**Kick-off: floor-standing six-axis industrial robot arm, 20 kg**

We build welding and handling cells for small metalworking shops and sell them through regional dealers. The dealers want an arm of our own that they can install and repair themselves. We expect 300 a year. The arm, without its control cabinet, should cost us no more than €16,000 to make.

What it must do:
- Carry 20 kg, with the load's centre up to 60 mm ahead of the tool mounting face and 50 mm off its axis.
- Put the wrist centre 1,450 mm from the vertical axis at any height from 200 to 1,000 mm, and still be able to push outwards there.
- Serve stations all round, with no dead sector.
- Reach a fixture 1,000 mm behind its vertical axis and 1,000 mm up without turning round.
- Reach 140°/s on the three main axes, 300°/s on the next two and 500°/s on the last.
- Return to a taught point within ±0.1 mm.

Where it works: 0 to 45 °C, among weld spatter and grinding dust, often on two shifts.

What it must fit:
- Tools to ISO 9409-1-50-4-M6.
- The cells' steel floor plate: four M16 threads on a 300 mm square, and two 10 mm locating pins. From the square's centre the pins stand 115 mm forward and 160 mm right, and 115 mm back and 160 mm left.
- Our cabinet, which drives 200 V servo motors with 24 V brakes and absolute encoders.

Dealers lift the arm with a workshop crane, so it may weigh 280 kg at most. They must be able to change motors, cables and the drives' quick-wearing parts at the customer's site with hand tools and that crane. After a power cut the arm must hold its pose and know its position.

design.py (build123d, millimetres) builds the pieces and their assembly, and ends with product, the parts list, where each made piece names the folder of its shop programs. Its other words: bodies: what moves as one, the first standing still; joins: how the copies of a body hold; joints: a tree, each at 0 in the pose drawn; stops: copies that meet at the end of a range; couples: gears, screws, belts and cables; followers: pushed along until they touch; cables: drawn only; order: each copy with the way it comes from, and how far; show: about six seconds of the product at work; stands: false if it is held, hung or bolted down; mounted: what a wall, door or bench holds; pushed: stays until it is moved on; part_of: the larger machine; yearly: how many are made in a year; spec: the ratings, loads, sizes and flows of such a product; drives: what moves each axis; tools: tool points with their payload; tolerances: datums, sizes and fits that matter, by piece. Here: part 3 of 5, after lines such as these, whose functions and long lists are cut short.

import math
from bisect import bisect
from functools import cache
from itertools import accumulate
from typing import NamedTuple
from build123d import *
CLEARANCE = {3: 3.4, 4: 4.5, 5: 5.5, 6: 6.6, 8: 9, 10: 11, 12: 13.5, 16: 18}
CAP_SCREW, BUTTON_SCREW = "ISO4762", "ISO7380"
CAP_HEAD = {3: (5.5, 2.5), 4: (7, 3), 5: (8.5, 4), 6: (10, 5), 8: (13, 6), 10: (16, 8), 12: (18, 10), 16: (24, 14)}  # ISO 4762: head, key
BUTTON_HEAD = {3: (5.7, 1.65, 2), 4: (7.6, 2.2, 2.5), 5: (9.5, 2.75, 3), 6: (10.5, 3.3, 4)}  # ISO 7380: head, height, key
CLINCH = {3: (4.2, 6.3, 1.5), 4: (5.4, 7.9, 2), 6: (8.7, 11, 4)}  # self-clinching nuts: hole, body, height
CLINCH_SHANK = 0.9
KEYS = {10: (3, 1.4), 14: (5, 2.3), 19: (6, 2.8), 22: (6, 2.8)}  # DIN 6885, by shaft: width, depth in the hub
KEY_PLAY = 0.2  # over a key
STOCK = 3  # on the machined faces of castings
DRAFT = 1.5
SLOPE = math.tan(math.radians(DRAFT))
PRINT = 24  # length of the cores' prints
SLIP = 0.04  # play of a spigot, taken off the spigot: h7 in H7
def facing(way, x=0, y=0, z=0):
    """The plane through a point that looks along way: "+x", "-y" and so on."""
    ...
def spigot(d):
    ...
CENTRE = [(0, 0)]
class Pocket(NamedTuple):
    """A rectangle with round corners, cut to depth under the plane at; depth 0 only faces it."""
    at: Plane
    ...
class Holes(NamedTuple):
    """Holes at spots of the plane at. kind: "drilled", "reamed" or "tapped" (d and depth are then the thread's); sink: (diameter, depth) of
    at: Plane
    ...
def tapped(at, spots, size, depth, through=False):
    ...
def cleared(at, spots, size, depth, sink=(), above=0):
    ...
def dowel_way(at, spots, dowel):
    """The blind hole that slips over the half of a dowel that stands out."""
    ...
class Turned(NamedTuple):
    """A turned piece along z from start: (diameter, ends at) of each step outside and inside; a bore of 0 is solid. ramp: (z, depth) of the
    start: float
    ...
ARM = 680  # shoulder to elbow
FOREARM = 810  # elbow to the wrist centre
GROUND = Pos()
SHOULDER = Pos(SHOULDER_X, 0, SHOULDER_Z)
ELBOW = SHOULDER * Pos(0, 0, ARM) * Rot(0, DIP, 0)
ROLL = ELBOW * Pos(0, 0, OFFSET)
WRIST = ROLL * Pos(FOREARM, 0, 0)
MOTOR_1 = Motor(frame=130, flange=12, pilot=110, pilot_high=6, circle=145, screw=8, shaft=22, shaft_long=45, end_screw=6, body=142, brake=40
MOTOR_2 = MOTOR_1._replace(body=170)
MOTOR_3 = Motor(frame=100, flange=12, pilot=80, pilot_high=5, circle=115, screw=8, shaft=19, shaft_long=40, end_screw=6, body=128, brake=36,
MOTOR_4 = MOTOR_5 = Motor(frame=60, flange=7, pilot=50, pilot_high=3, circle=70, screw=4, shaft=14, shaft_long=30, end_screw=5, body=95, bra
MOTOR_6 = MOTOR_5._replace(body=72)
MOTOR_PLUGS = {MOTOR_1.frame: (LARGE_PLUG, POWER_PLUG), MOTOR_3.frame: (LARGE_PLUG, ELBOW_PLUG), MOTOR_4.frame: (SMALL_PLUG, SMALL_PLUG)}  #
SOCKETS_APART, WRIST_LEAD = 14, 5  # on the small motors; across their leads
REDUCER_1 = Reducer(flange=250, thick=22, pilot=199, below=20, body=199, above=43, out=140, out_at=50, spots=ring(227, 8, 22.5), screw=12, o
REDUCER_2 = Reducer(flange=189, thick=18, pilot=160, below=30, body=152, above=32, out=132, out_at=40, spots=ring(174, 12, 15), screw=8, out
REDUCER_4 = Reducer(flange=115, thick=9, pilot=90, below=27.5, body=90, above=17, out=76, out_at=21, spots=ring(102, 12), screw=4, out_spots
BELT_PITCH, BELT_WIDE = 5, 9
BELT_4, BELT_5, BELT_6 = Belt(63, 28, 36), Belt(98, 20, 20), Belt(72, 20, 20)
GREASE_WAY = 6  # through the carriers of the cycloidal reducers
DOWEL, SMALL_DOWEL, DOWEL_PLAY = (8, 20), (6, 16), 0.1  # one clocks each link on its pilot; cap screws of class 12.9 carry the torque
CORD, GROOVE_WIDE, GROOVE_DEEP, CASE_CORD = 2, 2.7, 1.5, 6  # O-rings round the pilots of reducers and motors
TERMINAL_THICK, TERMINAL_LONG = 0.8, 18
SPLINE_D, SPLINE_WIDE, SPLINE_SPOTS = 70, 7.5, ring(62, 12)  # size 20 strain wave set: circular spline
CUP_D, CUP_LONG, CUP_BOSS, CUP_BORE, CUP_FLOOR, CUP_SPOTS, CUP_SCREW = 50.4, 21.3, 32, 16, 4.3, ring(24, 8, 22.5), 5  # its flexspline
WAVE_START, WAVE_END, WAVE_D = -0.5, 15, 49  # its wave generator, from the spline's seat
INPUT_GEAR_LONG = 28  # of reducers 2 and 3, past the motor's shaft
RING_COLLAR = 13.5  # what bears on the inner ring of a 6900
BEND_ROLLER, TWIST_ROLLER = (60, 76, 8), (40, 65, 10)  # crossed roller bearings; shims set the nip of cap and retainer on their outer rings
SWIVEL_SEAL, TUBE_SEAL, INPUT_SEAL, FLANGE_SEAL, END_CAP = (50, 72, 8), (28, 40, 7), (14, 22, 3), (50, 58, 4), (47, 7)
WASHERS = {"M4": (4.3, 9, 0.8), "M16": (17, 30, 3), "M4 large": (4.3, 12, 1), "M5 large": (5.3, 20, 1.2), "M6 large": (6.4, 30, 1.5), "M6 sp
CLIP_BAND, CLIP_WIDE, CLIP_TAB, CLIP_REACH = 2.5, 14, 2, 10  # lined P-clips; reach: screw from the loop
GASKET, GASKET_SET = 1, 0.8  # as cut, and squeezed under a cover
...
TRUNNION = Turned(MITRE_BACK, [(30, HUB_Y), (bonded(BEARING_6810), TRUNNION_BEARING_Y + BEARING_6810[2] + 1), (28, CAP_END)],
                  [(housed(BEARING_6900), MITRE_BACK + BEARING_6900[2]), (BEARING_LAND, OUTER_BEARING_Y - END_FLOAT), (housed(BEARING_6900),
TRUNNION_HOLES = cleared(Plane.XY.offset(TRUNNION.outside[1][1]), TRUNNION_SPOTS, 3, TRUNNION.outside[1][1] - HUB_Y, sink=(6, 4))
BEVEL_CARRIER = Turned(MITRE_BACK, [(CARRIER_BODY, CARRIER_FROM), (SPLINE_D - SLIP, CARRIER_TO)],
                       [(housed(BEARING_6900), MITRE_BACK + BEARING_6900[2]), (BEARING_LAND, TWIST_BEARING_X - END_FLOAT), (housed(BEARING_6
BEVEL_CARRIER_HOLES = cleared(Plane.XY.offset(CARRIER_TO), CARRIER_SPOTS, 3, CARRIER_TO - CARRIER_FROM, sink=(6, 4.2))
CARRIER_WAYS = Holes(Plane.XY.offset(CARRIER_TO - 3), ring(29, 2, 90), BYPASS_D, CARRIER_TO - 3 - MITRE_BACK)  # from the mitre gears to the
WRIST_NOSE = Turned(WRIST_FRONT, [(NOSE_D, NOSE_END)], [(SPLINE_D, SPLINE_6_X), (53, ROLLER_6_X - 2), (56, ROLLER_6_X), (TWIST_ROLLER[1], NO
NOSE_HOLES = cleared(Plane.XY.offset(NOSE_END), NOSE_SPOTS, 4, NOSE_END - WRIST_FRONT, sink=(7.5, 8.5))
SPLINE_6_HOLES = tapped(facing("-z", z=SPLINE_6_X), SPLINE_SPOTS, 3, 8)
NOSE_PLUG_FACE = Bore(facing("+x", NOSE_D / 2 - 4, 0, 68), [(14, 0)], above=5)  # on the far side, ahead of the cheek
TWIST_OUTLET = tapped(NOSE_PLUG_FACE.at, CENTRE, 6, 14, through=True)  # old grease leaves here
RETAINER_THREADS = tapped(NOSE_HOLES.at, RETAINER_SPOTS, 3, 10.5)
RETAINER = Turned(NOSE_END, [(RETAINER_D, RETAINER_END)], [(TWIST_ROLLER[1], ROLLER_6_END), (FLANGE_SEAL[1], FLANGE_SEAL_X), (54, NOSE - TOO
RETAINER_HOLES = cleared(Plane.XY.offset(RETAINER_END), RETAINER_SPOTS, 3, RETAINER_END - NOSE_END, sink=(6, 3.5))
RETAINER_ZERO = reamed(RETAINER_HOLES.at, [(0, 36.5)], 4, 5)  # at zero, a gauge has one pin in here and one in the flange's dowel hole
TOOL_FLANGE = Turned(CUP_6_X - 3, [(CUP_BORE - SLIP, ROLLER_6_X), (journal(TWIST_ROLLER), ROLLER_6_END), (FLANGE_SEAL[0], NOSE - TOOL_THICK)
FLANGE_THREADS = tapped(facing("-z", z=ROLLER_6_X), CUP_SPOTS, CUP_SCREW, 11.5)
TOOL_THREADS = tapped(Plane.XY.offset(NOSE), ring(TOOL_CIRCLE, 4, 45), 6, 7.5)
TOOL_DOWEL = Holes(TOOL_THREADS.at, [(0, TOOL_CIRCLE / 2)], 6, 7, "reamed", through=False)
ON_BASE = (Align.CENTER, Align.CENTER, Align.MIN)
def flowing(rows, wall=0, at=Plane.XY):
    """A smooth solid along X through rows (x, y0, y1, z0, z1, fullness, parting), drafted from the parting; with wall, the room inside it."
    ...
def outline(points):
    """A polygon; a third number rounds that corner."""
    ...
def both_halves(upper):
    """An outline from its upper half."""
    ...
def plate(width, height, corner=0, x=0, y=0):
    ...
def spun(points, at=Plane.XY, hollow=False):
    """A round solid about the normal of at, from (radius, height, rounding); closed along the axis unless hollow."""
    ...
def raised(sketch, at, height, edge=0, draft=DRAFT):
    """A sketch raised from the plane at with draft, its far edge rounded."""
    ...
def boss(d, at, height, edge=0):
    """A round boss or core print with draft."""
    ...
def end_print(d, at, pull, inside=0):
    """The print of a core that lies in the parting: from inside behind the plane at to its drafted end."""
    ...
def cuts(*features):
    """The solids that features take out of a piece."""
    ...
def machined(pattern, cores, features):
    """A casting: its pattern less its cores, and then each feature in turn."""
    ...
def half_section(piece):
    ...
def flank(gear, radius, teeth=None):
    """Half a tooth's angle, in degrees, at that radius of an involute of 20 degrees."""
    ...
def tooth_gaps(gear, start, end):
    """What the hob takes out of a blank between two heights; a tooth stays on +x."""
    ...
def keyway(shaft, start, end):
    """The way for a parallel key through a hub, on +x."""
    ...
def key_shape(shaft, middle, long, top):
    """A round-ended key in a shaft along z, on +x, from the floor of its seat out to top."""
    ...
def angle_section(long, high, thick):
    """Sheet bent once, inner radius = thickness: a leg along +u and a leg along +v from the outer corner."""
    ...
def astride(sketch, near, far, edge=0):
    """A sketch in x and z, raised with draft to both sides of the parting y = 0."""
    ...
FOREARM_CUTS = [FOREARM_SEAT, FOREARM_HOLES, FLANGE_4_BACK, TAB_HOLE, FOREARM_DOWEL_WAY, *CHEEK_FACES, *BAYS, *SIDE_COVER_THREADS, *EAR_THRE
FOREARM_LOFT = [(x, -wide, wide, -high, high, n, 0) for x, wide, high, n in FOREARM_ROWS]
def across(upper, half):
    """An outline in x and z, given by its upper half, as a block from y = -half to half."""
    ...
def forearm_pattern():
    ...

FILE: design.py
@cache
def forearm_prints():
    """At the flange, and at both belt bays."""
    long, high = BAY_TO - BAY_FROM - 2 * STOCK, BAY_HIGH / 2 - STOCK
    plan = plate(long, PRINT + CHEEK_OUT - BAY_FLOOR, 5, x=(BAY_FROM + BAY_TO) / 2)
    prints = [end_print(ROLL_SPIGOT - 2 * STOCK, facing("-x", FOREARM_X - STOCK), (0, 0, 1), inside=12)]
    for _, k in SIDES:
        middle = k * (STOCK + (BAY_FLOOR + CHEEK_OUT + PRINT) / 2)
        with BuildPart() as bay:
            add([raised(plan, facing(way, y=middle), high, edge=3) for way in ("+z", "-z")])
        prints.append(bay.part)
    return prints


@cache
def forearm_core():
    with BuildPart() as core:
        add(flowing(FOREARM_LOFT, FOREARM_WALL))
        split(bisect_by=facing("-x", STEP_X - FOREARM_WALL))
        add(across(MOTOR_ROOM, CHEEK_IN))
        add(raised(plate(GATE_TO - MOTOR_ROOM[0][0] - 2, GATE_HIGH, 5, x=(GATE_TO + MOTOR_ROOM[0][0] + 2) / 2), facing("-y", y=GATE_Y), 2 * GATE_Y, draft=0))
        add(forearm_prints())
    return core.part


def make_forearm():
    return machined(forearm_pattern(), [forearm_core()], FOREARM_CUTS)


# ================================================================ wrist body, covers and caps

WRIST_CUTS = [WRIST_HUB_SEAT, WRIST_TRUNNION_SEAT, WRIST_TRUNNION_THREADS, WRIST_ZERO, WRIST_FRONT_SEAT, WRIST_HUB_THREADS, WRIST_GREASE_WAY, WRIST_CARRIER_THREADS, WRIST_NOSE_THREADS, WRIST_PLUG_FACE, WRIST_PLUG_HOLE]


@cache
def wrist_body_pattern():
    half, front = WRIST_SIDE + STOCK, WRIST_FRONT + STOCK + 1.5
    with BuildPart() as pattern:
        add(astride(both_halves([(-WRIST_R, WRIST_R, WRIST_R - 0.5), (front, WRIST_R)]), -half, half))
        add(spun([(WRIST_CORNER + 14, -WRIST_R - 1), (WRIST_CORNER + 12, 0, 60), (WRIST_CORNER - 2, front + 1)], facing("+x")), mode=Mode.INTERSECT)
        add(boss(WRIST_TRUNNION_SEAT.steps[1][0] - 2 * STOCK, facing("+y", y=-half - 1), WRIST_SIDE - HUB_Y + 1, edge=2), mode=Mode.SUBTRACT)
        add(boss(WRIST_TRUNNION_SEAT.steps[2][0] - 2 * STOCK, facing("+y", y=-HUB_Y - STOCK - 1), HUB_Y + STOCK, edge=4), mode=Mode.SUBTRACT)
    return pattern.part


def make_wrist_body():
    return machined(wrist_body_pattern(), [], WRIST_CUTS)


def side_cover_plan():
    """The outline of a cheek, drawn on behind the step."""
    return both_halves([(STEP_X - 40, FOREARM_SIDE[0][1]), *FOREARM_SIDE[1:]])


def side_cover_pattern(inset=0):
    """Its joint face is z = 0; with inset, the room inside it."""
    with BuildSketch() as plan:
        add(side_cover_plan())
        offset(amount=math.tan(math.radians(SIDE_COVER_LEAN)) * STOCK - inset)
    with BuildPart() as dish:
        add(raised(plan.sketch, Plane.XY.offset(-STOCK), SIDE_COVER_HIGH + STOCK - inset, SIDE_COVER_ROUND - inset, SIDE_COVER_LEAN))
        split(bisect_by=facing("+x", STEP_X + STEP_GAP + inset).rotated((0, DRAFT, 0)))
    return dish.part


def side_cover_core():
    """The room inside it, less a post for each screw, which runs out into the wall."""
    with BuildPart() as core:
        add(side_cover_pattern(SIDE_COVER_WALL))
        for x, y in SIDE_COVER_SPOTS:
            u, v = 6 * ((x > FOREARM) - (x < STEP_X + 20)), 6 * ((y > 0) - (y < 0))
            post = plate(SIDE_COVER_POST + 2 * abs(u), SIDE_COVER_POST + 2 * abs(v), SIDE_COVER_POST / 2 - 0.5, x + u, y + v)
            add(raised(post, Plane.XY.offset(-STOCK - 2), SIDE_COVER_HIGH + STOCK + 2, draft=-DRAFT), mode=Mode.SUBTRACT)
    return core.part


def make_side_cover():
    return machined(side_cover_pattern(), [side_cover_core()], [SIDE_COVER_SEAT, SIDE_COVER_HOLES])


def make_side_gasket():
    with BuildPart() as gasket:
        with BuildSketch():
            add(side_cover_plan())
            split(bisect_by=facing("+x", STEP_X + STEP_GAP))
            add(plate(BAY_TO - BAY_FROM, BAY_HIGH, 7, x=(BAY_FROM + BAY_TO) / 2), mode=Mode.SUBTRACT)
            add(plate(FOREARM - BAY_TO + 10, GATE_HIGH, x=(FOREARM + BAY_TO - 10) / 2), mode=Mode.SUBTRACT)
            with Locations((FOREARM, 0)):
                Circle(BEND_CAP.outside[1][0] / 2 + 0.5, mode=Mode.SUBTRACT)
            with Locations(SIDE_COVER_SPOTS):
                Circle(CLEARANCE[4] / 2, mode=Mode.SUBTRACT)
        extrude(amount=GASKET)
    return gasket.part


def elbow_cover_pattern(inset=0):
    """Its joint face is z = 0 and +y its lower side; with inset, the room inside it."""
    run, fall = COVER_SLOPE
    knee = facing("-y", 0, SLOPE * (COVER_LONG - run) - COVER_HIGH / 2, COVER_LONG - run).rotated((-math.degrees(math.atan(fall / run)), 0, 0))
    with BuildPart() as hood:
        add(raised(plate(COVER_WIDE - 2 * inset, COVER_HIGH - 2 * inset), Plane.XY.offset(-STOCK), COVER_LONG + STOCK - inset))
        split(bisect_by=knee.offset(-inset), keep=Keep.BOTTOM)
        fillet(hood.edges() - hood.faces().sort_by(Axis.Z)[0].edges(), REAR_CORNER - inset)
    return hood.part


def elbow_cover_core():
    """The room inside it, less a post for each screw."""
    with BuildPart() as core:
        add(elbow_cover_pattern(COVER_WALL))
        for x, y in COVER_SPOTS:
            post = plate(COVER_POST + 10, COVER_POST - 2, COVER_POST / 2 - 1.5, x + math.copysign(5.5, x), y)
            add(raised(post, Plane.XY.offset(-STOCK - 2), COVER_LONG + STOCK, draft=-1), mode=Mode.SUBTRACT)
    return core.part


def make_elbow_cover():
    return machined(elbow_cover_pattern(), [elbow_cover_core()], [COVER_SEAT, COVER_BOLTS])


def cap_sides(d, crown):
    """Outside and inside of a motor cap, from its rim to its axis; the rim's face is z = 0."""
    (r0, _), (r1, h1), (r2, _), (r3, h3) = crown
    t = CAP_THICK
    outside = [(d / 2, -t), (d / 2 - 0.1, 0), (r0, 0, 2), (r1, h1, 5), (r2, h1, 2), (r3, h3, 7), (0, h3)]
    inside = [(r0 - 0.68 * t, -t, 2 + t), (r1 - 0.68 * t, h1 - t, 5 - t), (r2 - 0.82 * t, h1 - t, 2 + t), (r3 - 0.82 * t, h3 - t, 7 - t), (0, h3 - t)]
    return outside, inside


def motor_cap(d, crown, spots):
    outside, inside = cap_sides(d, crown)
    with BuildPart() as cap:
        revolve(Plane.XZ * outline(outside + inside[::-1]), Axis.Z)
        with Locations(spots):
            Hole(CLEARANCE[4] / 2)
    return cap.part


def make_shoulder_cap():
    return motor_cap(CAP_2_D, CAP_2, CAP_2_SPOTS)


def make_elbow_cap():
    return motor_cap(CAP_3_D, CAP_3, CAP_3_SPOTS)


# ================================================================ sheet and plate


def make_connector_box():
    """Its front wall lies on the base; the sides are folded back from it, and in again as lips for the plate."""
    # Its seams and corners are welded shut and dressed before painting
    bend, half = SHEET + BEND_R, NECK_WIDE / 2
    with BuildPart() as box:
        with BuildSketch(BOX_WALL):
            Rectangle(NECK_WIDE - 2 * bend, BOX_HIGH - 2 * bend)
        extrude(amount=-SHEET)
        for k in (-1, 1):
            side = outline([(NECK_X, k * (half - bend - 1)), (NECK_X, k * half, bend), (BOX_REAR, k * half, bend), (BOX_REAR, k * (half - BOX_LIP)), (BOX_REAR + SHEET, k * (half - BOX_LIP)),
                            (BOX_REAR + SHEET, k * (half - SHEET), BEND_R), (NECK_X - SHEET, k * (half - SHEET), BEND_R), (NECK_X - SHEET, k * (half - bend - 1))])
            extrude(Plane.XY.offset(BOX_MID) * side, BOX_HIGH / 2 - bend, both=True)
            with Locations((NECK_X - BOX_LONG / 2, k * (half - SHEET / 2), BOX_MID)):
                Box(BOX_LONG - 2 * BOX_RELIEF, SHEET, BOX_HIGH)
        for k in (-1, 1):
            z = BOX_MID + k * BOX_HIGH / 2
            roof = outline([(NECK_X, z - k * (bend + 1)), (NECK_X, z, bend), (BOX_REAR, z), (BOX_REAR, z - k * SHEET), (NECK_X - SHEET, z - k * SHEET, BEND_R), (NECK_X - SHEET, z - k * (bend + 1))])
            extrude(Plane.XZ * roof, half - bend, both=True)
            with Locations((NECK_X - BOX_LONG / 2, 0, z - k * SHEET / 2)):
                Box(BOX_LONG - 2 * BOX_RELIEF, NECK_WIDE - 2 * SHEET - 2 * BOX_GAP, SHEET)
        add(cuts(BOX_PORT, HATCH_CUT, SIGNAL_CUT, BOX_SCREW_HOLES, BOX_ENTRY_HOLES, EARTH_WINDOW, STANDOFF_HOLES, HOLDER_HOLES, PLATE_HOLES, LID_HOLES, SIGNAL_HOLES), mode=Mode.SUBTRACT)
    return box.part


def cover_plate(sketch, thick, spots, screw):
    with BuildPart() as cover:
        extrude(sketch, thick, dir=(0, 0, 1))
        with Locations(spots):
            Hole(CLEARANCE[screw] / 2)
    return cover.part


def make_connector_plate():
    with BuildPart() as panel:
        add(cover_plate(plate(NECK_WIDE, BOX_HIGH, 3), PLATE_THICK, PLATE_HOLES.spots, 4))
        add(cuts(POWER_CUT, POWER_HOLES), mode=Mode.SUBTRACT)
    return panel.part


def make_battery_lid():
    return cover_plate(plate(*LID, 6), LID_THICK, LID_SPOTS, 4)


def make_turret_cover():
    return cover_plate(plate(*BACK_COVER), SHEET, BACK_SPOTS, 5)


def make_arm_cover():
    with BuildPart() as cover:
        add(cover_plate(plate(*ARM_COVER, 20), ARM_COVER_THICK, ARM_COVER_SPOTS, 5))
        add(cuts(ARM_CLIP_HOLES), mode=Mode.SUBTRACT)
    return cover.part


def frame_gasket(outside, opening, spots, screw):
    with BuildPart() as gasket:
        add(cover_plate(plate(*outside), GASKET, spots, screw))
        extrude(plate(*opening), GASKET, dir=(0, 0, 1), mode=Mode.SUBTRACT)
    return gasket.part


def make_plate_gasket():
    return frame_gasket((NECK_WIDE, BOX_HIGH, 3), (NECK_WIDE - 2 * BOX_LIP, BOX_HIGH - 14, 4), PLATE_HOLES.spots, 4)


def make_lid_gasket():
    return frame_gasket((*LID, 6), (*HATCH, HATCH_CUT.corner), LID_SPOTS, 4)


def make_turret_gasket():
    return frame_gasket(BACK_COVER, WINDOW, BACK_SPOTS, 5)


def make_arm_gasket():
    return frame_gasket((*ARM_COVER, 20), (*ARM_WINDOW, 20), ARM_COVER_SPOTS, 5)


def make_guide_flange():
    with BuildPart() as flange:
        Cylinder(GUIDE_FLANGE / 2, GUIDE_THICK, align=ON_BASE)
        Hole(GUIDE_D / 2 + 0.2)
        with Locations(GUIDE_SPOTS):
            Hole(CLEARANCE[5] / 2)
    return flange.part


def guide_tube(guide):
    """It rises from the pad to the plane of the loops, and turns to +x."""
    rise = LOOP_Y - guide.y
    with BuildPart() as tube:
        with BuildLine(Plane.XZ):
            FilletPolyline((0, GUIDE_SET), (0, rise), (GUIDE_BEND + GUIDE_RUN, rise), radius=GUIDE_BEND)
        with BuildSketch(Plane.XY.offset(GUIDE_SET)):
            Circle(GUIDE_D / 2)
            Circle(GUIDE_D / 2 - GUIDE_WALL, mode=Mode.SUBTRACT)
        sweep()
    return tube.part


def make_shoulder_guide():
    return guide_tube(GUIDE_2)


def make_elbow_guide():
    return guide_tube(GUIDE_3)


def make_shoulder_hub_cover():
    return cover_plate(Circle(HUB_2_COVER / 2), SHEET, HUB_2_SPOTS, 5)


def make_elbow_hub_cover():
    return cover_plate(Circle(HUB_3_COVER / 2), SHEET, HUB_3_SPOTS, 5)


def make_clamp_ring():
    with BuildPart() as clamp:
        Cylinder(CLAMP_RING_D / 2, CLAMP_RING_THICK, align=ON_BASE)
        Hole(CUP_BORE / 2 + 0.15)
        with BuildSketch(), PolarLocations(CUP_BORE / 2, len(CUP_SPOTS), 180 / len(CUP_SPOTS)):
            Rectangle(5, 3)  # opens each hole to the bore, where the web would be too thin to cut
        extrude(amount=CLAMP_RING_THICK, mode=Mode.SUBTRACT)
        with Locations(CUP_SPOTS):
            Hole(CLEARANCE[CUP_SCREW] / 2)
    return clamp.part


def make_zero_mark():
    with BuildPart() as mark:
        add(cover_plate(plate(MARK_LONG, MARK_HIGH, 1), MARK_THICK, MARK_SPOTS, 3))
        with BuildSketch(Plane.XY.offset(MARK_THICK)):
            Rectangle(*MARK_TICK)
        extrude(amount=-0.3, mode=Mode.SUBTRACT)
    return mark.part


def make_harness_bracket():
    with BuildPart() as bracket:
        extrude(Plane.YZ * angle_section(POST_FOOT, POST_HIGH, POST_THICK), POST_WIDE / 2, both=True)
        add(cuts(cleared(Plane.XY.offset(POST_THICK), POST_SPOTS, 6, POST_THICK), POST_CLIP_HOLE), mode=Mode.SUBTRACT)
    return bracket.part


def make_junction_bracket():
    """The shelf points to -x from the housing's rear face, x = 0."""
    with BuildPart() as bracket:
        extrude(Plane((0, 0, 0), x_dir=(-1, 0, 0), z_dir=(0, 1, 0)) * angle_section(SHELF_LONG, SHELF_HIGH, SHEET), SHELF_WIDE / 2, both=True)
        add(cuts(JUNCTION_HOLES, LEAD_CLIP_HOLE, cleared(facing("+x"), SHELF_SPOTS, 4, SHEET)), mode=Mode.SUBTRACT)
    return bracket.part


def make_motor_plate():
    with BuildPart() as carrier:
        with BuildSketch():
            RectangleRounded(MOTOR_PLATE, MOTOR_PLATE, 2)
            add(plate(MOTOR_PLATE / 2 - EAR_FROM, EAR_HIGH, 5, x=(MOTOR_PLATE / 2 + EAR_FROM) / 2))
            Circle(MOTOR_PLATE_BORE / 2, mode=Mode.SUBTRACT)
            with Locations(EAR_SPOTS):
                SlotCenterToCenter(EAR_SLOT, CLEARANCE[4], mode=Mode.SUBTRACT)
        extrude(amount=MOTOR_PLATE_THICK)
        add(cuts(MOTOR_PLATE_HOLES), mode=Mode.SUBTRACT)
    return carrier.part

def make_stop_dog():
    with BuildPart() as dog:
        with BuildSketch():
            Rectangle(DOG_WIDE, DOG_REACH, align=(Align.CENTER, Align.MIN))
            fillet(vertices().group_by(Axis.Y)[-1], 5)
            Circle(DOG_WIDE / 2)
        extrude(amount=DOG_THICK)
        Hole(DOG_EYE.d / 2)
    return dog.part


# ================================================================ turned pieces, along z


def turned(piece, *features):
    with BuildPart() as part:
        revolve(half_section(piece), Axis.Z)
        if features:
            add(cuts(*features), mode=Mode.SUBTRACT)
    return part.part


def make_swivel_tube():
    with BuildPart() as tube:
        add(turned(SWIVEL_TUBE))
        add(cord_groove(SWIVEL_SEAL[0], TUBE_CORD_Z), mode=Mode.SUBTRACT)
    return tube.part


def make_centre_gear():
    with BuildPart() as gear:
        add(turned(CENTRE_BLANK, CENTRE_HOLES))
        add(tooth_gaps(CENTRE_GEAR, GEAR_LOW, GEAR_TOP), mode=Mode.SUBTRACT)
    return gear.part


def make_swivel_pinion():
    blank = SWIVEL_PINION_BLANK
    with BuildPart() as pinion:
        revolve(half_section(blank), Axis.Z)
        add(keyway(blank.inside[0][0], blank.start, blank.end), mode=Mode.SUBTRACT)
        add(tooth_gaps(SWIVEL_PINION, blank.outside[0][1], blank.end), mode=Mode.SUBTRACT)
    return pinion.part


def pulley_grooves(rim, teeth, start, end):
    wide, deep = PULLEY_GROOVE
    with BuildPart() as grooves:
        with BuildSketch(Plane.XY.offset(start)):
            with PolarLocations(rim, teeth):
                SlotOverall(2 * deep, wide)
        extrude(amount=end - start)
    return grooves.part


def make_roll_pulley():
    with BuildPart() as pulley:
        add(turned(ROLL_PULLEY, ROLL_PULLEY_HOLES))
        add(pulley_grooves(ROLL_RIM, BELT_4.driven, *ROLL_TEETH_X), mode=Mode.SUBTRACT)
    return pulley.part


def make_stop_pin():
    return turned(STOP_PIN)


def make_elbow_stop_pin():
    return turned(ELBOW_PIN)


def make_trunnion_spacer():
    return turned(TRUNNION_SPACER)


def make_seal_sleeve():
    return turned(SEAL_SLEEVE)


def make_roll_motor_flange():
    return turned(ADAPTER, *ADAPTER_SLOTS, MOTOR_4_HOLES, ADAPTER_SIDE)


def make_roll_shaft():
    return turned(ROLL_SHAFT, ROLL_OUT_HOLES, ROLL_JACKS, ROLL_THREADS, ROLL_DOWEL)


def make_roll_tube():
    return turned(ROLL_TUBE)


def make_bend_hub():
    return turned(BEND_HUB, BEND_HUB_HOLES)


def make_bend_spacer():
    return turned(BEND_SPACER)


def make_bend_cap():
    return turned(BEND_CAP, BEND_CAP_HOLES, SPLINE_5_HOLES, BEND_OUTLET)


def make_trunnion():
    return turned(TRUNNION, TRUNNION_HOLES)


def make_bevel_carrier():
    return turned(BEVEL_CARRIER, BEVEL_CARRIER_HOLES, CARRIER_WAYS)


def make_wrist_nose():
    return turned(WRIST_NOSE, NOSE_HOLES, SPLINE_6_HOLES, RETAINER_THREADS, NOSE_PLUG_FACE, TWIST_OUTLET)


def make_bearing_retainer():
    return turned(RETAINER, RETAINER_HOLES, RETAINER_ZERO)


def make_tool_flange():
    return turned(TOOL_FLANGE, FLANGE_THREADS, TOOL_THREADS, TOOL_DOWEL)


def end_threads(shaft, both):
    """For the screws that hold what is keyed on its ends."""
    return [tapped(Plane.XY.offset(shaft.end), CENTRE, 4, END_THREAD), *[tapped(facing("-z", z=shaft.start), CENTRE, 4, END_THREAD)] * both]


def keyseats(keys):
    """Round-ended seats on +x, at these places along a shaft."""
    wide, deep = KEYS[SMALL_SHAFT]
    return [Pocket(facing("+x", SMALL_SHAFT / 2, 0, middle), wide, KEY_LONG, wide / 2, wide + KEY_PLAY - deep, above=1) for middle in keys]


def keyed_shaft(shaft, keys, both, *holes):
    return turned(shaft, *end_threads(shaft, both), *keyseats(keys), *holes)


def make_bend_shaft():
    return keyed_shaft(BEND_SHAFT, BEND_KEYS, False, BEND_SHAFT_WAY, BEND_SHAFT_PORTS)


def make_cross_shaft():
    return keyed_shaft(CROSS_SHAFT, CROSS_KEYS, True)


def make_twist_shaft():
    return keyed_shaft(TWIST_SHAFT, TWIST_KEYS, True)


def make_battery_board():
    with BuildPart() as board:
        Box(*BOARD, align=ON_BASE)
        with Locations(BOARD_SPOTS):
            Hole(BOARD_HOLE / 2)
    return board.part


# ================================================================ bought parts


def octagon(across_flats):
    with BuildSketch() as shape:
        RegularPolygon(across_flats / 2, 8, major_radius=False, rotation=22.5)
        fillet(shape.vertices(), across_flats / 10)
    return shape.sketch


def cord_groove(d, z):
    """The groove for an O-ring round a pilot."""
    inner, outer, half = d / 2 - GROOVE_DEEP, d / 2 + 1, GROOVE_WIDE / 2
    return spun([(inner, z - half), (outer, z - half), (outer, z + half), (inner, z + half)], hollow=True)


def is_large(motor):
    return motor.frame > MOTOR_4.frame


def sockets(motor):
    """Where the encoder plug and the power plug stand: on the +y side of a large motor, behind a small one."""
    if is_large(motor):
        return [facing("+y", 0, motor.frame / 2, motor.brake - motor.body + ahead).location for ahead in (12, 24 + MOTOR_PLUGS[motor.frame][1].wide / 2)]
    return [facing("-z", (motor.frame + motor.encoder) / 4, k * SOCKETS_APART / 2, -motor.body).location for k in (-1, 1)]


def socket_stubs(motor):
    return [place * spun([(plug.socket / 2, -1), (plug.socket / 2, 6)]) for place, plug in zip(sockets(motor), MOTOR_PLUGS[motor.frame])]


def rotor_profile(motor, gap=0):
    """Magnet core and tail of a rotor, from the tail; gap widens it to the room round it."""
    tail, core, journal = motor.shaft / 2 - 2, 0.29 * motor.frame, motor.shaft / 2 + 3
    rear, front = motor.brake - motor.body + 8, -motor.flange - 6
    return [(tail + gap / 10, -motor.body - motor.encoder_long / 2 - gap), (tail + gap / 10, rear - gap), (core + gap, rear - gap), (core + gap, front + gap), (journal + gap / 10, front + gap), (journal + gap / 10, motor.pilot_high + gap)]


def motor_end_thread(motor):
    return tapped(Plane.XY.offset(motor.shaft_long), CENTRE, motor.end_screw, 3 * motor.end_screw - 2)


@cache
def make_motor_stator(motor):
    with BuildPart() as stator:
        with BuildSketch():
            Rectangle(motor.frame, motor.frame)
            Circle(motor.circle / 2 + 1.25 * motor.screw, mode=Mode.INTERSECT)
            with Locations(motor.spots):
                Circle(CLEARANCE[motor.screw] / 2, mode=Mode.SUBTRACT)
        extrude(amount=-motor.flange)
        extrude(octagon(motor.frame - 0.4), motor.body - motor.brake, dir=(0, 0, -1))
        add(turned(Turned(-1, [(spigot(motor.pilot), motor.pilot_high)], [(0, motor.pilot_high - 1), (0.7 * motor.pilot, motor.pilot_high)])))
        if is_large(motor):
            add(socket_stubs(motor))
            add(cord_groove(motor.pilot, motor.pilot_high / 2), mode=Mode.SUBTRACT)
        add(spun(rotor_profile(motor, 0.5)), mode=Mode.SUBTRACT)
    return stator.part


@cache
def make_motor_brake(motor):
    with BuildPart() as brake:
        extrude(Plane.XY.offset(-motor.body) * octagon(motor.frame - 0.4), motor.brake, dir=(0, 0, 1))
        chamfer(brake.faces().sort_by(Axis.Z)[-1].edges(), 0.6)
        if not is_large(motor):
            add(socket_stubs(motor))
        add(spun(rotor_profile(motor, 0.5)), mode=Mode.SUBTRACT)
    return brake.part


@cache
def make_motor_encoder(motor):
    with BuildPart() as encoder:
        add(spun([(motor.encoder / 2, -motor.body - motor.encoder_long, 4), (motor.encoder / 2, -motor.body)]))
        add(spun(rotor_profile(motor, 0.5)), mode=Mode.SUBTRACT)
    return encoder.part


@cache
def make_motor_rotor(motor):
    r, keyed = motor.shaft / 2, motor.shaft_long - motor.pilot_high
    with BuildPart() as rotor:
        add(spun([*rotor_profile(motor), (r, motor.pilot_high), (r, motor.shaft_long - 0.5), (r - 0.5, motor.shaft_long)]))
        add(key_shape(motor.shaft, motor.pilot_high + keyed / 2, keyed - 5, r + KEYS[motor.shaft][1] - KEY_PLAY))
        add(cuts(motor_end_thread(motor)), mode=Mode.SUBTRACT)
    return rotor.part


@cache
def make_plug(plug):
    with BuildPart() as shell:
        Box(plug.wide, plug.wide, plug.high, align=ON_BASE)
        fillet(shell.edges().filter_by(Axis.Z), plug.wide / 10)
        add(spun([(plug.outlet / 2, 0), (plug.outlet / 2, plug.outlet_x, 0.8)], facing("+x", z=plug.outlet_z - 0.1)))
        Cylinder(plug.socket / 2, 6, align=ON_BASE, mode=Mode.SUBTRACT)
    return shell.part


def output_threads(reducer):
    return tapped(Plane.XY.offset(reducer.out_at), reducer.out_spots, reducer.out_screw, reducer.out_depth)


def case_holes(reducer):
    return cleared(Plane.XY.offset(reducer.thick), reducer.spots, reducer.screw, reducer.thick)


def reducer_case(reducer, inside):
    with BuildPart() as case:
        add(turned(Turned(-reducer.below, [(spigot(reducer.pilot), 0), (reducer.flange, reducer.thick), (reducer.body, reducer.above)], inside, edge=0.6), case_holes(reducer)))
        add(cord_groove(reducer.pilot, -CASE_CORD), mode=Mode.SUBTRACT)
    return case.part


def make_cycloidal_case(reducer):
    return reducer_case(reducer, [(reducer.out + 0.06, 0), (reducer.out - 12, 8), (reducer.out + 0.06, reducer.above)])


def cycloidal_carrier(reducer, inside, *ways):
    return turned(Turned(1 - reducer.below, [(reducer.out - SLIP, -0.05), (reducer.out - 12.1, 8.05), (spigot(reducer.out), reducer.out_at)], inside, edge=0.6), output_threads(reducer),
                  dowel_way(output_threads(reducer).at, dowel_spot(reducer), DOWEL), *ways)


def make_swivel_carrier():
    return cycloidal_carrier(REDUCER_1, [(SUN_D + 0.1, 8.1), (SWIVEL_SEAL[0] + 0.2, REDUCER_1.out_at)], Holes(output_threads(REDUCER_1).at, [(0, -DRAIN_Y)], GREASE_WAY, REDUCER_1.out_at - 8.05))


SUN_THREADS = tapped(Plane.XY.offset(GEAR_LOW), SUN_SPOTS, 5, SUN_THICK, through=True)


def make_swivel_sun():
    return turned(Turned(SWIVEL_SEAT_Z - 8, [(SUN_D, GEAR_LOW - SUN_THICK), (SUN_FLANGE, GEAR_LOW), (SUN_PILOT - SLIP, GEAR_LOW + 3.5)], [(SUN_BORE, GEAR_LOW + 3.5)]), SUN_THREADS)


def make_arm_carrier(reducer, motor, motor_behind):
    """The output of reducers 2 and 3, with room for the input gear."""
    shaft_end = motor.shaft_long - motor_behind
    return cycloidal_carrier(reducer, [(motor.shaft + 13, shaft_end + 5), (21, shaft_end + INPUT_GEAR_LONG + 7), (GREASE_WAY, reducer.out_at)])


def make_input_gear(motor):
    end = motor.shaft_long + INPUT_GEAR_LONG
    with BuildPart() as gear:
        add(turned(Turned(motor.pilot_high, [(motor.shaft + 12, motor.shaft_long + 4), (20, end)], [(motor.shaft, motor.shaft_long + 0.5), (CLEARANCE[motor.end_screw], end)])))
        add(keyway(motor.shaft, motor.pilot_high, motor.shaft_long), mode=Mode.SUBTRACT)
    return gear.part


INPUT_4_THREADS = tapped(facing("-z", z=INPUT_4_X - ROLL_SEAT_X), INPUT_4_SPOTS, 3, 4.5)


def make_roll_case():
    return reducer_case(REDUCER_4, [(INPUT_4_D + 0.06, -22.95), (INPUT_4_SHAFT + 1, 1.95), (REDUCER_4.out + 0.06, 6), (REDUCER_4.out - 6, 9), (REDUCER_4.out + 0.06, REDUCER_4.above)])


def make_roll_output():
    return turned(Turned(2, [(REDUCER_4.out - SLIP, 5.95), (REDUCER_4.out - 6.1, 9.05), (REDUCER_4.out - SLIP, REDUCER_4.out_at)], [(INPUT_4_SHAFT + 0.06, 12.05), (INPUT_4_BORE, REDUCER_4.out_at)]), output_threads(REDUCER_4))


def make_roll_input():
    return turned(Turned(INPUT_4_X - ROLL_SEAT_X, [(INPUT_4_D - SLIP, -23), (INPUT_4_SHAFT, 12)], [(INPUT_4_BORE, 12)]), INPUT_4_THREADS)


SPLINE_HOLES = cleared(facing("-z", z=-SPLINE_WIDE), SPLINE_SPOTS, 3, SPLINE_WIDE)
CUP_HOLES = cleared(facing("-z", z=CUP_LONG - CUP_FLOOR), CUP_SPOTS, CUP_SCREW, CUP_FLOOR)


def make_circular_spline():
    """Seats on z = 0; the cup stands out to +z."""
    return turned(Turned(-SPLINE_WIDE, [(SPLINE_D - SLIP, 0)], [(CUP_D + 0.4, 0)]), SPLINE_HOLES)


def make_flexspline():
    floor, r, bore = CUP_LONG - 1.8, CUP_D / 2, WAVE_D / 2 + 0.05
    with BuildPart() as cup:
        add(spun([(bore, -SPLINE_WIDE), (r, -SPLINE_WIDE), (r, floor, 1.5), (CUP_BOSS / 2 - SLIP, floor), (CUP_BOSS / 2 - SLIP, CUP_LONG - 0.4), (CUP_BOSS / 2 - 0.5, CUP_LONG), (CUP_BORE / 2, CUP_LONG),
                  (CUP_BORE / 2, CUP_LONG - CUP_FLOOR), (CUP_BOSS / 2, CUP_LONG - CUP_FLOOR), (CUP_BOSS / 2 + 1, floor - 0.6), (bore, floor - 0.6, 0.9)], hollow=True))
        add(cuts(CUP_HOLES), mode=Mode.SUBTRACT)
    return cup.part


def make_wave_generator():
    with BuildPart() as generator:
        add(turned(Turned(-WAVE_END, [(RING_COLLAR, 2 - WAVE_END), (22, -SPLINE_WIDE), (WAVE_D, 0), (RING_COLLAR, -WAVE_START)], [(SMALL_SHAFT, -WAVE_START)])))
        add(keyway(SMALL_SHAFT, -WAVE_END, -WAVE_START), mode=Mode.SUBTRACT)
    return generator.part


def make_mitre_gear():
    """The apex of its cones is the origin; a tooth lies on +x."""
    m, pitch = MITRE.module, MITRE.pitch / 2
    cone, lean = pitch * math.sqrt(2), math.sqrt(0.5)
    inner = 1 - MITRE_FACE / cone
    tip, root = (pitch + m * lean, pitch - m * lean), (pitch - 1.6 * m * lean, pitch + 1.6 * m * lean)
    ghost = MITRE.teeth * math.sqrt(2)  # the spur gear that the back cone unrolls to
    side = [(r, math.radians(180 / ghost - flank(MITRE, r, ghost))) for r in (cone - 1.25 * m, cone - 0.5 * m, cone + 0.3 * m, cone + 1.2 * m)]

    def gap_at(size):
        def point(r, turn):
            turn *= math.sqrt(2)
            return Vector(r * lean * math.cos(turn), r * lean * math.sin(turn), 2 * pitch - r * lean) * size

        left, right = ([point(r, k * turn) for r, turn in side] for k in (-1, 1))
        return Wire([Edge.make_spline(left), Edge.make_line(left[-1], right[-1]), Edge.make_spline(right[::-1]), Edge.make_line(right[0], left[0])])

    gap = Solid.make_loft([gap_at(1.06), gap_at(inner - 0.08)], ruled=True)
    with BuildPart() as gear:
        add(spun([(SMALL_SHAFT / 2, MITRE_FRONT), (root[0] * inner - 1, MITRE_FRONT), (root[0] * inner, root[1] * inner), (tip[0] * inner, tip[1] * inner), tip, root, (11, root[1] + 1), (11, MITRE_BACK - 0.8),
                  (RING_COLLAR / 2, MITRE_BACK - 0.8), (RING_COLLAR / 2, MITRE_BACK), (SMALL_SHAFT / 2, MITRE_BACK)], hollow=True))
        add([gap.rotate(Axis.Z, (k + 0.5) * 360 / MITRE.teeth) for k in range(MITRE.teeth)], mode=Mode.SUBTRACT)
        add(keyway(SMALL_SHAFT, MITRE_FRONT, MITRE_BACK), mode=Mode.SUBTRACT)
    return gear.part


def make_pulley(teeth, bore, hub, start, web, flanges):
    """With one flange, the belt slides on from outside."""
    rim, end = teeth * BELT_PITCH / (2 * math.pi) - PULLEY_LAND, PULLEY_FROM + PULLEY_WIDE
    flange = round(2 * (rim + PULLEY_FLANGE))
    outside = [(hub, PULLEY_FROM), (flange, PULLEY_FROM + 1.5), (2 * rim, end - 1.5), (flange, end)][:flanges + 2]
    with BuildPart() as pulley:
        add(turned(Turned(start, outside, [(bore, web), (22, outside[-1][1])], edge=0.3)))
        add(pulley_grooves(rim, teeth, PULLEY_FROM + 1.5, end - 1.5), mode=Mode.SUBTRACT)
        add(keyway(bore, start, web), mode=Mode.SUBTRACT)
    return pulley.part


def make_belt(belt):
    (small, large), run = belt.radii, belt.span * math.cos(belt.lean)
    half = belt.teeth * BELT_PITCH / 2
    top = small * (math.pi / 2 - belt.lean)  # from the back of the driving pulley to where the belt leaves it

    def point(s, out):
        """s runs along the pitch line from there."""
        s = (s + top + half) % (2 * half) - half
        straight = min(max(abs(s) - top, 0), run)
        turn = math.pi - min(abs(s), top) / small - max(abs(s) - top - run, 0) / large
        radius = small + (large - small) * straight / run + out
        return belt.span * straight / run + radius * math.cos(turn), math.copysign(radius * math.sin(turn), s)

    tooth = [(-u, deep) for u, deep in BELT_TOOTH[::-1]] + BELT_TOOTH
    with BuildPart() as loop:
        with BuildSketch():
            with BuildLine():
                back = [point(s, BELT_BACK) for s in (0, run, half - top, 2 * half - 2 * top - run, -2 * top, -top)]
                Line(back[:2])
                ThreePointArc(back[1:4])
                Line(back[3:5])
                ThreePointArc(*back[4:], back[0])
            make_face()
            Polygon(*(point(k * BELT_PITCH + u, -PULLEY_LAND - deep) for k in range(belt.teeth) for u, deep in tooth), align=None, mode=Mode.SUBTRACT)
        extrude(amount=BELT_WIDE / 2, both=True)
    return loop.part


def race(bearing):
    """The diameter at which a bearing's two rings are drawn to meet."""
    return bearing[0] + (0.5 if bearing in (BEND_ROLLER, TWIST_ROLLER) else 0.32) * (bearing[1] - bearing[0])


@cache
def make_inner_ring(bearing):
    return turned(Turned(0, [(race(bearing), bearing[2])], [(bearing[0], bearing[2])], edge=0.3))


@cache
def make_outer_ring(bearing):
    return turned(Turned(0, [(bearing[1], bearing[2])], [(race(bearing) + 0.06, bearing[2])], edge=0.3))


def make_shaft_seal(seal):
    """Its air side is z = 0."""
    r, h, w = seal[0] / 2, (seal[1] - seal[0]) / 2, seal[2]
    shell = [(0.93, 0), (1, 0.1), (1, 0.9), (0.93, 1), (0.76, 1), (0.72, 0.95), (0.72, 0.28)]
    lip = [(0.3, 0.28), (0.25, 0.42), (0.3, 0.56), (0.3, 0.95), (0.23, 0.95), (0, 0.72), (0.2, 0.28), (0.22, 0)]
    return spun([(r + a * h, b * w) for a, b in shell] + [(r + a * w, b * w) for a, b in lip], hollow=True)


def make_end_cap():
    return turned(Turned(-END_CAP[1], [(END_CAP[0], 0)], [(END_CAP[0] - 5, -2), (0, 0)], edge=0.8))


def make_o_ring(pilot):
    with BuildPart() as cord:
        Torus(pilot / 2 - GROOVE_DEEP + CORD / 2, CORD / 2)
    return cord.part


def make_gland():
    """In a guide's mouth, z = 0; +y is outward."""
    with BuildPart() as gland:
        add(turned(Turned(-GLAND_LONG, [(GUIDE_D - 2 * GUIDE_WALL, 0), (GUIDE_D, GLAND_COLLAR)], edge=0.8)))
        for d, out, side in (POWER_TRUNK, SIGNAL_TRUNK, EARTH_LEAD):
            with Locations((side, out)):
                Hole(d / 2)
    return gland.part


def make_cable_entry():
    """Its halves close on a rubber insert for each cable."""
    with BuildPart() as frame:
        add(cover_plate(plate(*ENTRY[:2], 4), ENTRY[2], ENTRY_HOLES.spots, 6))
        for d, y in ENTRY_WAYS.values():
            with Locations((y, 0)):
                Hole(d / 2)
    return frame.part


def make_grommet():
    """Its outer lip lies on z = 0."""
    r, lip = LEAD_HOLE.d / 2, 2
    with BuildPart() as grommet:
        add(spun([(r + lip, -ELBOW_WALL - lip, 1), (r + lip, -ELBOW_WALL), (r, -ELBOW_WALL), (r, 0), (r + lip, 0), (r + lip, lip, 1)]))
        with Locations((0, -SOCKETS_APART / 2), (0, SOCKETS_APART / 2)):
            Hole(WRIST_LEAD / 2)
    return grommet.part


def clip_reach(bundle):
    return bundle / 2 + CLIP_BAND + CLIP_REACH


def make_clip(bundle):
    """Its screw is at the origin, its loop on -x."""
    r, reach = bundle / 2 + CLIP_BAND, clip_reach(bundle)
    with BuildPart() as clip:
        extrude(plate(reach + 8, CLIP_WIDE, 3, x=(8 - reach) / 2), CLIP_TAB, dir=(0, 0, 1))
        with Locations(facing("+y", -reach, 0, r + 0.1)):
            Cylinder(r, CLIP_WIDE + 1)
            Cylinder(bundle / 2, CLIP_WIDE + 1, mode=Mode.SUBTRACT)
        Hole(CLEARANCE[6] / 2)
    return clip.part


@cache
def make_grease_nipple():
    with BuildPart() as nipple:
        add(spun([(2.4, -5.5), (3, -4.9), (3, 3), (2.45, 4.4), (2.45, 5.8), (3.25, 6.8), (3.25, 7.9), (1.6, 10.5)]))
        with BuildSketch():
            RegularPolygon(3.5, 6, major_radius=False)
        extrude(amount=3)
    return nipple.part


def make_cable_socket():
    """Bulkhead housing with its insert; its flange lies on z = 0."""
    wide, long, high = SOCKET_SIZE
    with BuildPart() as socket:
        extrude(plate(wide, long, 4), SOCKET_FLANGE, dir=(0, 0, 1))
        extrude(plate(wide - 2, SOCKET_CUT[1] + 7, 5), high, dir=(0, 0, 1))
        extrude(plate(SOCKET_CUT[0] - 1, SOCKET_CUT[1] - 1, 3), SOCKET_INSIDE, dir=(0, 0, -1))
        extrude(Plane.XY.offset(high) * plate(*SOCKET_CUT[:2], 3), 16, dir=(0, 0, -1), mode=Mode.SUBTRACT)
        with Locations(Plane.XY.offset(high - 16)), GridLocations(10, 15, 3, 7):
            Cylinder(1.25, 11, align=ON_BASE)
        with Locations(SOCKET_SCREWS):
            Hole(CLEARANCE[4] / 2)
    return socket.part


JUNCTION_THREADS = tapped(Plane.XY, [(0, y) for _, y in JUNCTION_SPOTS], 4, 10)


def make_junction_block():
    """Hangs under z = 0; the leads plug into its +x side."""
    with BuildPart() as block:
        Box(*JUNCTION, align=(Align.CENTER, Align.CENTER, Align.MAX))
        fillet(block.edges().filter_by(Axis.Z), 2)
        add(cuts(JUNCTION_THREADS), mode=Mode.SUBTRACT)
    return block.part


def cell_places():
    return [facing("+x", -CELL[1] / 2, k * CELL_PITCH / 2, HOLDER_FLOOR + CELL[0] / 2).location for k in (-1, 1)]


def make_battery_holder():
    with BuildPart() as holder:
        Box(*HOLDER, align=ON_BASE)
        add([place * spun([(CELL_BAY / 2, 0), (CELL_BAY / 2, CELL[1])]) for place in cell_places()], mode=Mode.SUBTRACT)
        with BuildSketch(Plane.XY.offset(HOLDER_FLOOR + CELL[0] / 2 + 2.5)):
            Rectangle(CELL[1], HOLDER[1] - 4)
        with BuildSketch(Plane.XY.offset(HOLDER_FLOOR)):
            with Locations(HOLDER_HOLES.spots):
                Circle(3.2)
        extrude(amount=HOLDER[2], mode=Mode.SUBTRACT)
        with Locations(HOLDER_HOLES.spots):
            Hole(CLEARANCE[3] / 2)
    return holder.part


def make_cell():
    r, long = CELL[0] / 2, CELL[1]
    return spun([(r - 0.4, 0), (r, 0.5), (r, long - 1.7), (r - 0.4, long - 1.2), (2.5, long - 1.2), (2.5, long)])

def make_ring_terminal():
    with BuildPart() as terminal:
        with BuildSketch():
            Circle(6)
            add(plate(16, 3, x=8))
            Circle(3.2, mode=Mode.SUBTRACT)
        extrude(amount=TERMINAL_THICK)
        add(spun([(2, 11), (2, TERMINAL_LONG)], facing("+x", z=2.1)))
    return terminal.part


def make_standoff():
    return turned(Turned(0, [(STANDOFF[0], STANDOFF[1])], [(3, STANDOFF[1])], edge=0.1))


@cache
def make_clinch_nut(size):
    """Its body stands on z = 0; the shank lies below, in the sheet."""
    hole, body, high = CLINCH[size]
    return spun([(size / 2, -CLINCH_SHANK), (hole / 2, -CLINCH_SHANK), (hole / 2, 0), (body / 2, 0), (body / 2, high), (size / 2, high)], hollow=True)


@cache
def make_dowel(size):
    return turned(Turned(0, [size], edge=size[0] / 10))


def make_key():
    return key_shape(SMALL_SHAFT, 0, KEY_LONG, SMALL_SHAFT / 2 + KEYS[SMALL_SHAFT][1] - KEY_PLAY)


@cache
def make_washer(name):
    bore, d, thick = WASHERS[name]
    return spun([(bore / 2, 0), (d / 2, 0), (d / 2, thick), (bore / 2, thick)], hollow=True)


@cache
def make_screw(standard, size, length):
    r, tip = size / 2, min(0.12 * size, 0.6)
    if standard == CAP_SCREW:
        (d, key), high = CAP_HEAD[size], size
        head = [(d / 2, 0), (d / 2, 0.9 * high), (d / 2 - 0.1 * high, high)]
    else:
        d, high, key = BUTTON_HEAD[size]
        head = [(d / 2, 0), (d / 2, 0.15 * high), (0.4 * d, 0.75 * high, 0.45 * d), (0.65 * key, high)]
    with BuildPart() as screw:
        add(spun([(r - tip, -length), (r, tip - length), (r, 0), *head]))
        with BuildSketch(Plane.XY.offset(high)):
            RegularPolygon(key / 2, 6, major_radius=False)
        extrude(amount=-0.55 * high, mode=Mode.SUBTRACT)
    return screw.part


# ================================================================ where everything stands

TO_FRONT, TO_FAR, TO_NEAR = (facing(way).location for way in ("+x", "+y", "-y"))  # turn a piece's z that way
ALONG_4 = ROLL * TO_FRONT
WRIST_FAR, WRIST_NEAR, WRIST_AHEAD = WRIST * TO_FAR, WRIST * TO_NEAR, WRIST * TO_FRONT
MOTOR_1_PLACE = facing("-z", MOTOR_1_X, 0, FLOOR_Z).location
MOTOR_2_PLACE = SHOULDER * facing("+y", y=MOTOR_2_Y).location * Rot(0, 0, 90)
MOTOR_3_PLACE = ELBOW * facing("+y", y=MOTOR_3_Y).location * Rot(0, 0, 180)
MOTOR_4_PLACE = ROLL * facing("+x", MOTOR_4_X, MOTOR_4_Y, MOTOR_4_Z).location
PLATE_5_PLACE, PLATE_6_PLACE = ROLL * MOTOR_5_AT.location, ROLL * MOTOR_6_AT.location
MOTOR_5_PLACE, MOTOR_6_PLACE = PLATE_5_PLACE * Rot(0, 0, 180), PLATE_6_PLACE * Rot(0, 0, 180)
ROTOR_1_PLACE = MOTOR_1_PLACE * Rot(0, 0, 180 / SWIVEL_PINION.teeth)  # turned so that the teeth mesh
BELT_4_PLACE = MOTOR_4_PLACE * Rot(0, 0, -MOTOR_4_RISE)
ROTOR_4_PLACE = BELT_4_PLACE * Rot(0, 0, BELT_4.turns[0])
PULLEY_4_BACK = BELT_Y - BELT_4_X + MOTOR_4_X  # the motor's face, on the axis of its pulley
PULLEY_TURN, TWIST_INPUT = Rot(0, 0, BELT_4.turns[1] - MOTOR_4_RISE), WRIST_AHEAD * Rot(0, 0, 180 / MITRE.teeth)
REDUCER_1_PLACE = SWIVEL_SEAT.at.location
REDUCER_2_PLACE = REDUCER_2_SEAT.at.location
REDUCER_3_PLACE = ELBOW * REDUCER_3_SEAT.at.location
CARRIER_3_PLACE = SHOULDER * facing("+y", 0, JOINT_3_Y, ARM).location
REDUCER_4_PLACE = ALONG_4 * Pos(0, 0, ROLL_SEAT_X)
SPLINE_5_PLACE, SPLINE_6_PLACE = WRIST_NEAR * Pos(0, 0, -SPLINE_5_Y), WRIST_AHEAD * Pos(0, 0, SPLINE_6_X)
PLATE_PLACE, LID_PLACE, BACK_PLACE, ARM_COVER_PLACE = (frame * at.offset(GASKET_SET).location for frame, at in ((GROUND, PLATE_HOLES.at), (GROUND, LID_HOLES.at), (GROUND, BACK), (SHOULDER, ARM_PAD.at)))
SOCKET_PLACES = [PLATE_PLACE * POWER_CUT.at.location, SIGNAL_CUT.at.location]
BOARD_PLACE = BOARD_AT.offset(STANDOFF[1]).location
EARTH_PLACES = [EARTH_HOLE.places()[0] * Rot(0, 0, -90), SHOULDER * ARM_EARTH_HOLE.places()[0] * Rot(0, 0, -90)]  # base, lower arm
POST_PLACE = POST_HOLES.at.location
SHELF_PLACE = ELBOW * Pos(REAR_X, REAR_MID[0], SHELF_Z)
JUNCTION_PLACE = SHELF_PLACE * Pos(JUNCTION_SPOTS[0][0], 0, 0)
COVER_PLACE = ELBOW * COVER_HOLES.at.location
CHEEK_PLACES = [ROLL * facing(way, y=k * CHEEK_OUT).location for way, k in SIDES]
STOP_PLACES, ELBOW_STOPS = STOP_1_HOLES.places() + STOP_2_HOLES.places(), [SHOULDER * place for place in STOP_HOLES.places()]
DOWEL_PLACES = [frame * holes.places(-holes.depth)[0] for frame, holes in ((GROUND, CARRIER_DOWEL), (GROUND, TURRET_DOWEL), *((SHOULDER, holes) for holes in ARM_DOWELS))]
GUIDE_PLACES = [GUIDE_2.at.location, ELBOW * GUIDE_3.at.location]
GLAND_PLACES = [place * facing("+x", GUIDE_BEND + GUIDE_RUN, 0, LOOP_Y - guide.y).location for place, guide in zip(GUIDE_PLACES, (GUIDE_2, GUIDE_3))]
BUNDLE_CLIP, LEAD_CLIP = POST_PLACE * POST_CLIP_HOLE.places()[0], SHELF_PLACE * LEAD_CLIP_HOLE.places()[0]
TRUNK_CLIPS = [ARM_COVER_PLACE * place for place in ARM_CLIP_HOLES.places()]
NIPPLE_PLACES = [GREASE_1.places()[0], GREASE_2.places()[0], ELBOW * GREASE_3.places()[0]]
VENT_PLACES = [GREASE_1.places()[1], *(SHOULDER * holes.places()[0] for holes in GREASE_OUTLETS), WRIST * WRIST_PLUG_HOLE.places()[0], WRIST_FAR * BEND_OUTLET.places()[0], WRIST_AHEAD * TWIST_OUTLET.places()[0]]
ENCODER_PLUGS, POWER_PLUGS = zip(*([motor_place * socket * Rot(0, 0, turn) for socket in sockets(motor)] for motor, motor_place, turn in ((MOTOR_1, MOTOR_1_PLACE, 0), (MOTOR_2, MOTOR_2_PLACE, 0), (MOTOR_3, MOTOR_3_PLACE, 180))))
SMALL_PLUGS = [motor_place * socket * Rot(0, 0, k * turn) for motor, motor_place, turn in ((MOTOR_4, MOTOR_4_PLACE, 0), (MOTOR_5, MOTOR_5_PLACE, 0), (MOTOR_6, MOTOR_6_PLACE, 90)) for k, socket in zip((1, -1), sockets(motor))]
SMALL_BEARINGS = [WRIST_FAR * Pos(0, 0, OUTER_BEARING_Y), WRIST_NEAR * Pos(0, 0, MITRE_BACK), WRIST_NEAR * Pos(0, 0, OUTER_BEARING_Y), WRIST_AHEAD * Pos(0, 0, MITRE_BACK), WRIST_AHEAD * Pos(0, 0, TWIST_BEARING_X)]
KEY_PLACES = [frame * Pos(0, 0, middle) for frame, keys in ((WRIST_FAR, BEND_KEYS), (WRIST_NEAR, CROSS_KEYS), (TWIST_INPUT, TWIST_KEYS)) for middle in keys]
SHAFT_ENDS = [WRIST_FAR * Pos(0, 0, SHAFT_END + 0.5), WRIST_FAR * Pos(0, 0, -MITRE_FRONT), WRIST_NEAR * Pos(0, 0, SHAFT_END + 0.5), WRIST * facing("-x", MITRE_FRONT).location, SPLINE_6_PLACE * Pos(0, 0, -WAVE_START)]
ROTOR_ENDS = [place * Pos(0, 0, MOTOR_4.shaft_long + 0.5) for place in (ROTOR_4_PLACE, MOTOR_5_PLACE, MOTOR_6_PLACE)]
PINION_END = ROTOR_1_PLACE * Pos(0, 0, SWIVEL_PINION_BLANK.end)
EAR_PLACES = [ROLL * place for holes in EAR_THREADS for place in holes.places(MOTOR_PLATE_THICK)]


class Screws(NamedTuple):
    """One kind of screw at its places; body is one name, or a name for each place."""
    standard: str
    size: int
    length: int
    body: object
    places: list


def on(frame, holes, lift=0):
    return [frame * place for place in holes.places(lift)]


def behind(frame, holes):
    return [place * Rot(180, 0, 0) for place in on(frame, holes, -holes.depth)]


def lifted(places, lift):
    return [place * Pos(0, 0, lift) for place in places]


def on_flange(motor, place):
    return [place * facing("-z", u, v, -motor.flange).location for u, v in motor.spots]


M4_NUTS = behind(GROUND, PLATE_HOLES) + behind(GROUND, LID_HOLES) + behind(PLATE_PLACE, POWER_HOLES) + behind(GROUND, SIGNAL_HOLES)
CLIP_NUTS = behind(POST_PLACE, POST_CLIP_HOLE) + behind(ARM_COVER_PLACE, ARM_CLIP_HOLES) + behind(SHELF_PLACE, LEAD_CLIP_HOLE)
SHAFT_BODIES = ["bend input", "cross shaft", "cross shaft", "twist input", "twist input"]
SMALL_ROTORS = ["roll rotor", "bend rotor", "twist rotor"]
SCREWS = {
    "Anchor bolt": Screws(CAP_SCREW, 16, FOOT_HIGH - ANCHORS.sink[1] + WASHERS["M16"][2], "base", ANCHORS.places(WASHERS["M16"][2])),  # the shank goes on 24 into the floor plate
    "Carrier bolt": Screws(CAP_SCREW, 12, 40, "base", CARRIER_HOLES.places()),
    "Transport screw": Screws(CAP_SCREW, 12, 16, "base", [holes.places()[0] for holes in LUG_HOLES[:2]]),
    "Drain screw": Screws(CAP_SCREW, 12, 16, "base", LUG_HOLES[2].places(WASHERS["M12 sealing"][2])),
    "Entry screw, thread lock": Screws(CAP_SCREW, 6, 25, "base", ENTRY_HOLES.places(SHEET + ENTRY[2])),
    "Box screw, thread lock": Screws(CAP_SCREW, 6, 12, "base", BOX_HOLES.places(SHEET)),
    "Earth screw": Screws(CAP_SCREW, 6, 12, ["base", "lower arm"], lifted(EARTH_PLACES, TERMINAL_THICK + WASHERS["M6 spring"][2])),
    "Plate screw": Screws(BUTTON_SCREW, 4, 8, "base", PLATE_HOLES.places(GASKET_SET + PLATE_THICK)),
    "Socket screw": Screws(BUTTON_SCREW, 4, 10, "base", on(PLATE_PLACE, POWER_HOLES, SOCKET_FLANGE) + SIGNAL_HOLES.places(SOCKET_FLANGE)),
    "Lid screw": Screws(BUTTON_SCREW, 4, 8, "base", LID_HOLES.places(GASKET_SET + LID_THICK)),
    "Board screw": Screws(BUTTON_SCREW, 3, 6, "base", [BOARD_PLACE * Pos(u, v, BOARD[2]) for u, v in BOARD_SPOTS]),
    "Holder screw": Screws(BUTTON_SCREW, 3, 6, "base", HOLDER_HOLES.places(HOLDER_FLOOR)),
    "Mark screw": Screws(BUTTON_SCREW, 3, 6, ["base"] * 2 + ["turret"] * 2, [place for holes in MARK_HOLES for place in holes.places(MARK_THICK)]),
    "Guide screw, thread lock": Screws(CAP_SCREW, 5, 12, ["turret"] * 4 + ["elbow"] * 4, GUIDE_2_HOLES.places(GUIDE_THICK) + on(ELBOW, GUIDE_3_HOLES, GUIDE_THICK)),
    "Clip screw, thread lock": Screws(CAP_SCREW, 6, 12, ["turret", "lower arm", "lower arm", "elbow"], lifted([BUNDLE_CLIP, *TRUNK_CLIPS, LEAD_CLIP], CLIP_TAB)),
    "Vent screw": Screws(BUTTON_SCREW, 6, 8, ["turret", "lower arm", "lower arm", "wrist", "forearm", "wrist"], lifted(VENT_PLACES, WASHERS["M6 sealing"][2])),
    "Swivel case bolt": Screws(CAP_SCREW, 12, 40, "turret", on(REDUCER_1_PLACE, case_holes(REDUCER_1))),
    "Centre gear screw, thread lock": Screws(CAP_SCREW, 5, 20, "centre gear", CENTRE_HOLES.places()),
    "Pinion screw, thread lock": Screws(CAP_SCREW, 6, 16, "swivel rotor", lifted([PINION_END], WASHERS["M6 large"][2])),
    "Swivel motor screw": Screws(CAP_SCREW, 8, 25, "turret", on_flange(MOTOR_1, MOTOR_1_PLACE)),
    "Bracket screw, thread lock": Screws(CAP_SCREW, 6, 16, "turret", POST_HOLES.places(POST_THICK)),
    "Turret bolt": Screws(CAP_SCREW, 10, 35, "turret", TURRET_BOLTS.places()),
    "Turret cover screw": Screws(BUTTON_SCREW, 5, 12, "turret", BACK_HOLES.places(GASKET_SET + SHEET)),
    "Shoulder case bolt": Screws(CAP_SCREW, 8, 30, "turret", on(REDUCER_2_PLACE, case_holes(REDUCER_2))),
    "Shoulder motor screw": Screws(CAP_SCREW, 8, 25, "turret", on_flange(MOTOR_2, MOTOR_2_PLACE)),
    "Input gear screw, thread lock": Screws(CAP_SCREW, 6, 40, ["shoulder rotor", "elbow rotor"], [place * Pos(0, 0, motor.shaft_long + INPUT_GEAR_LONG) for motor, place in ((MOTOR_2, MOTOR_2_PLACE), (MOTOR_3, MOTOR_3_PLACE))]),
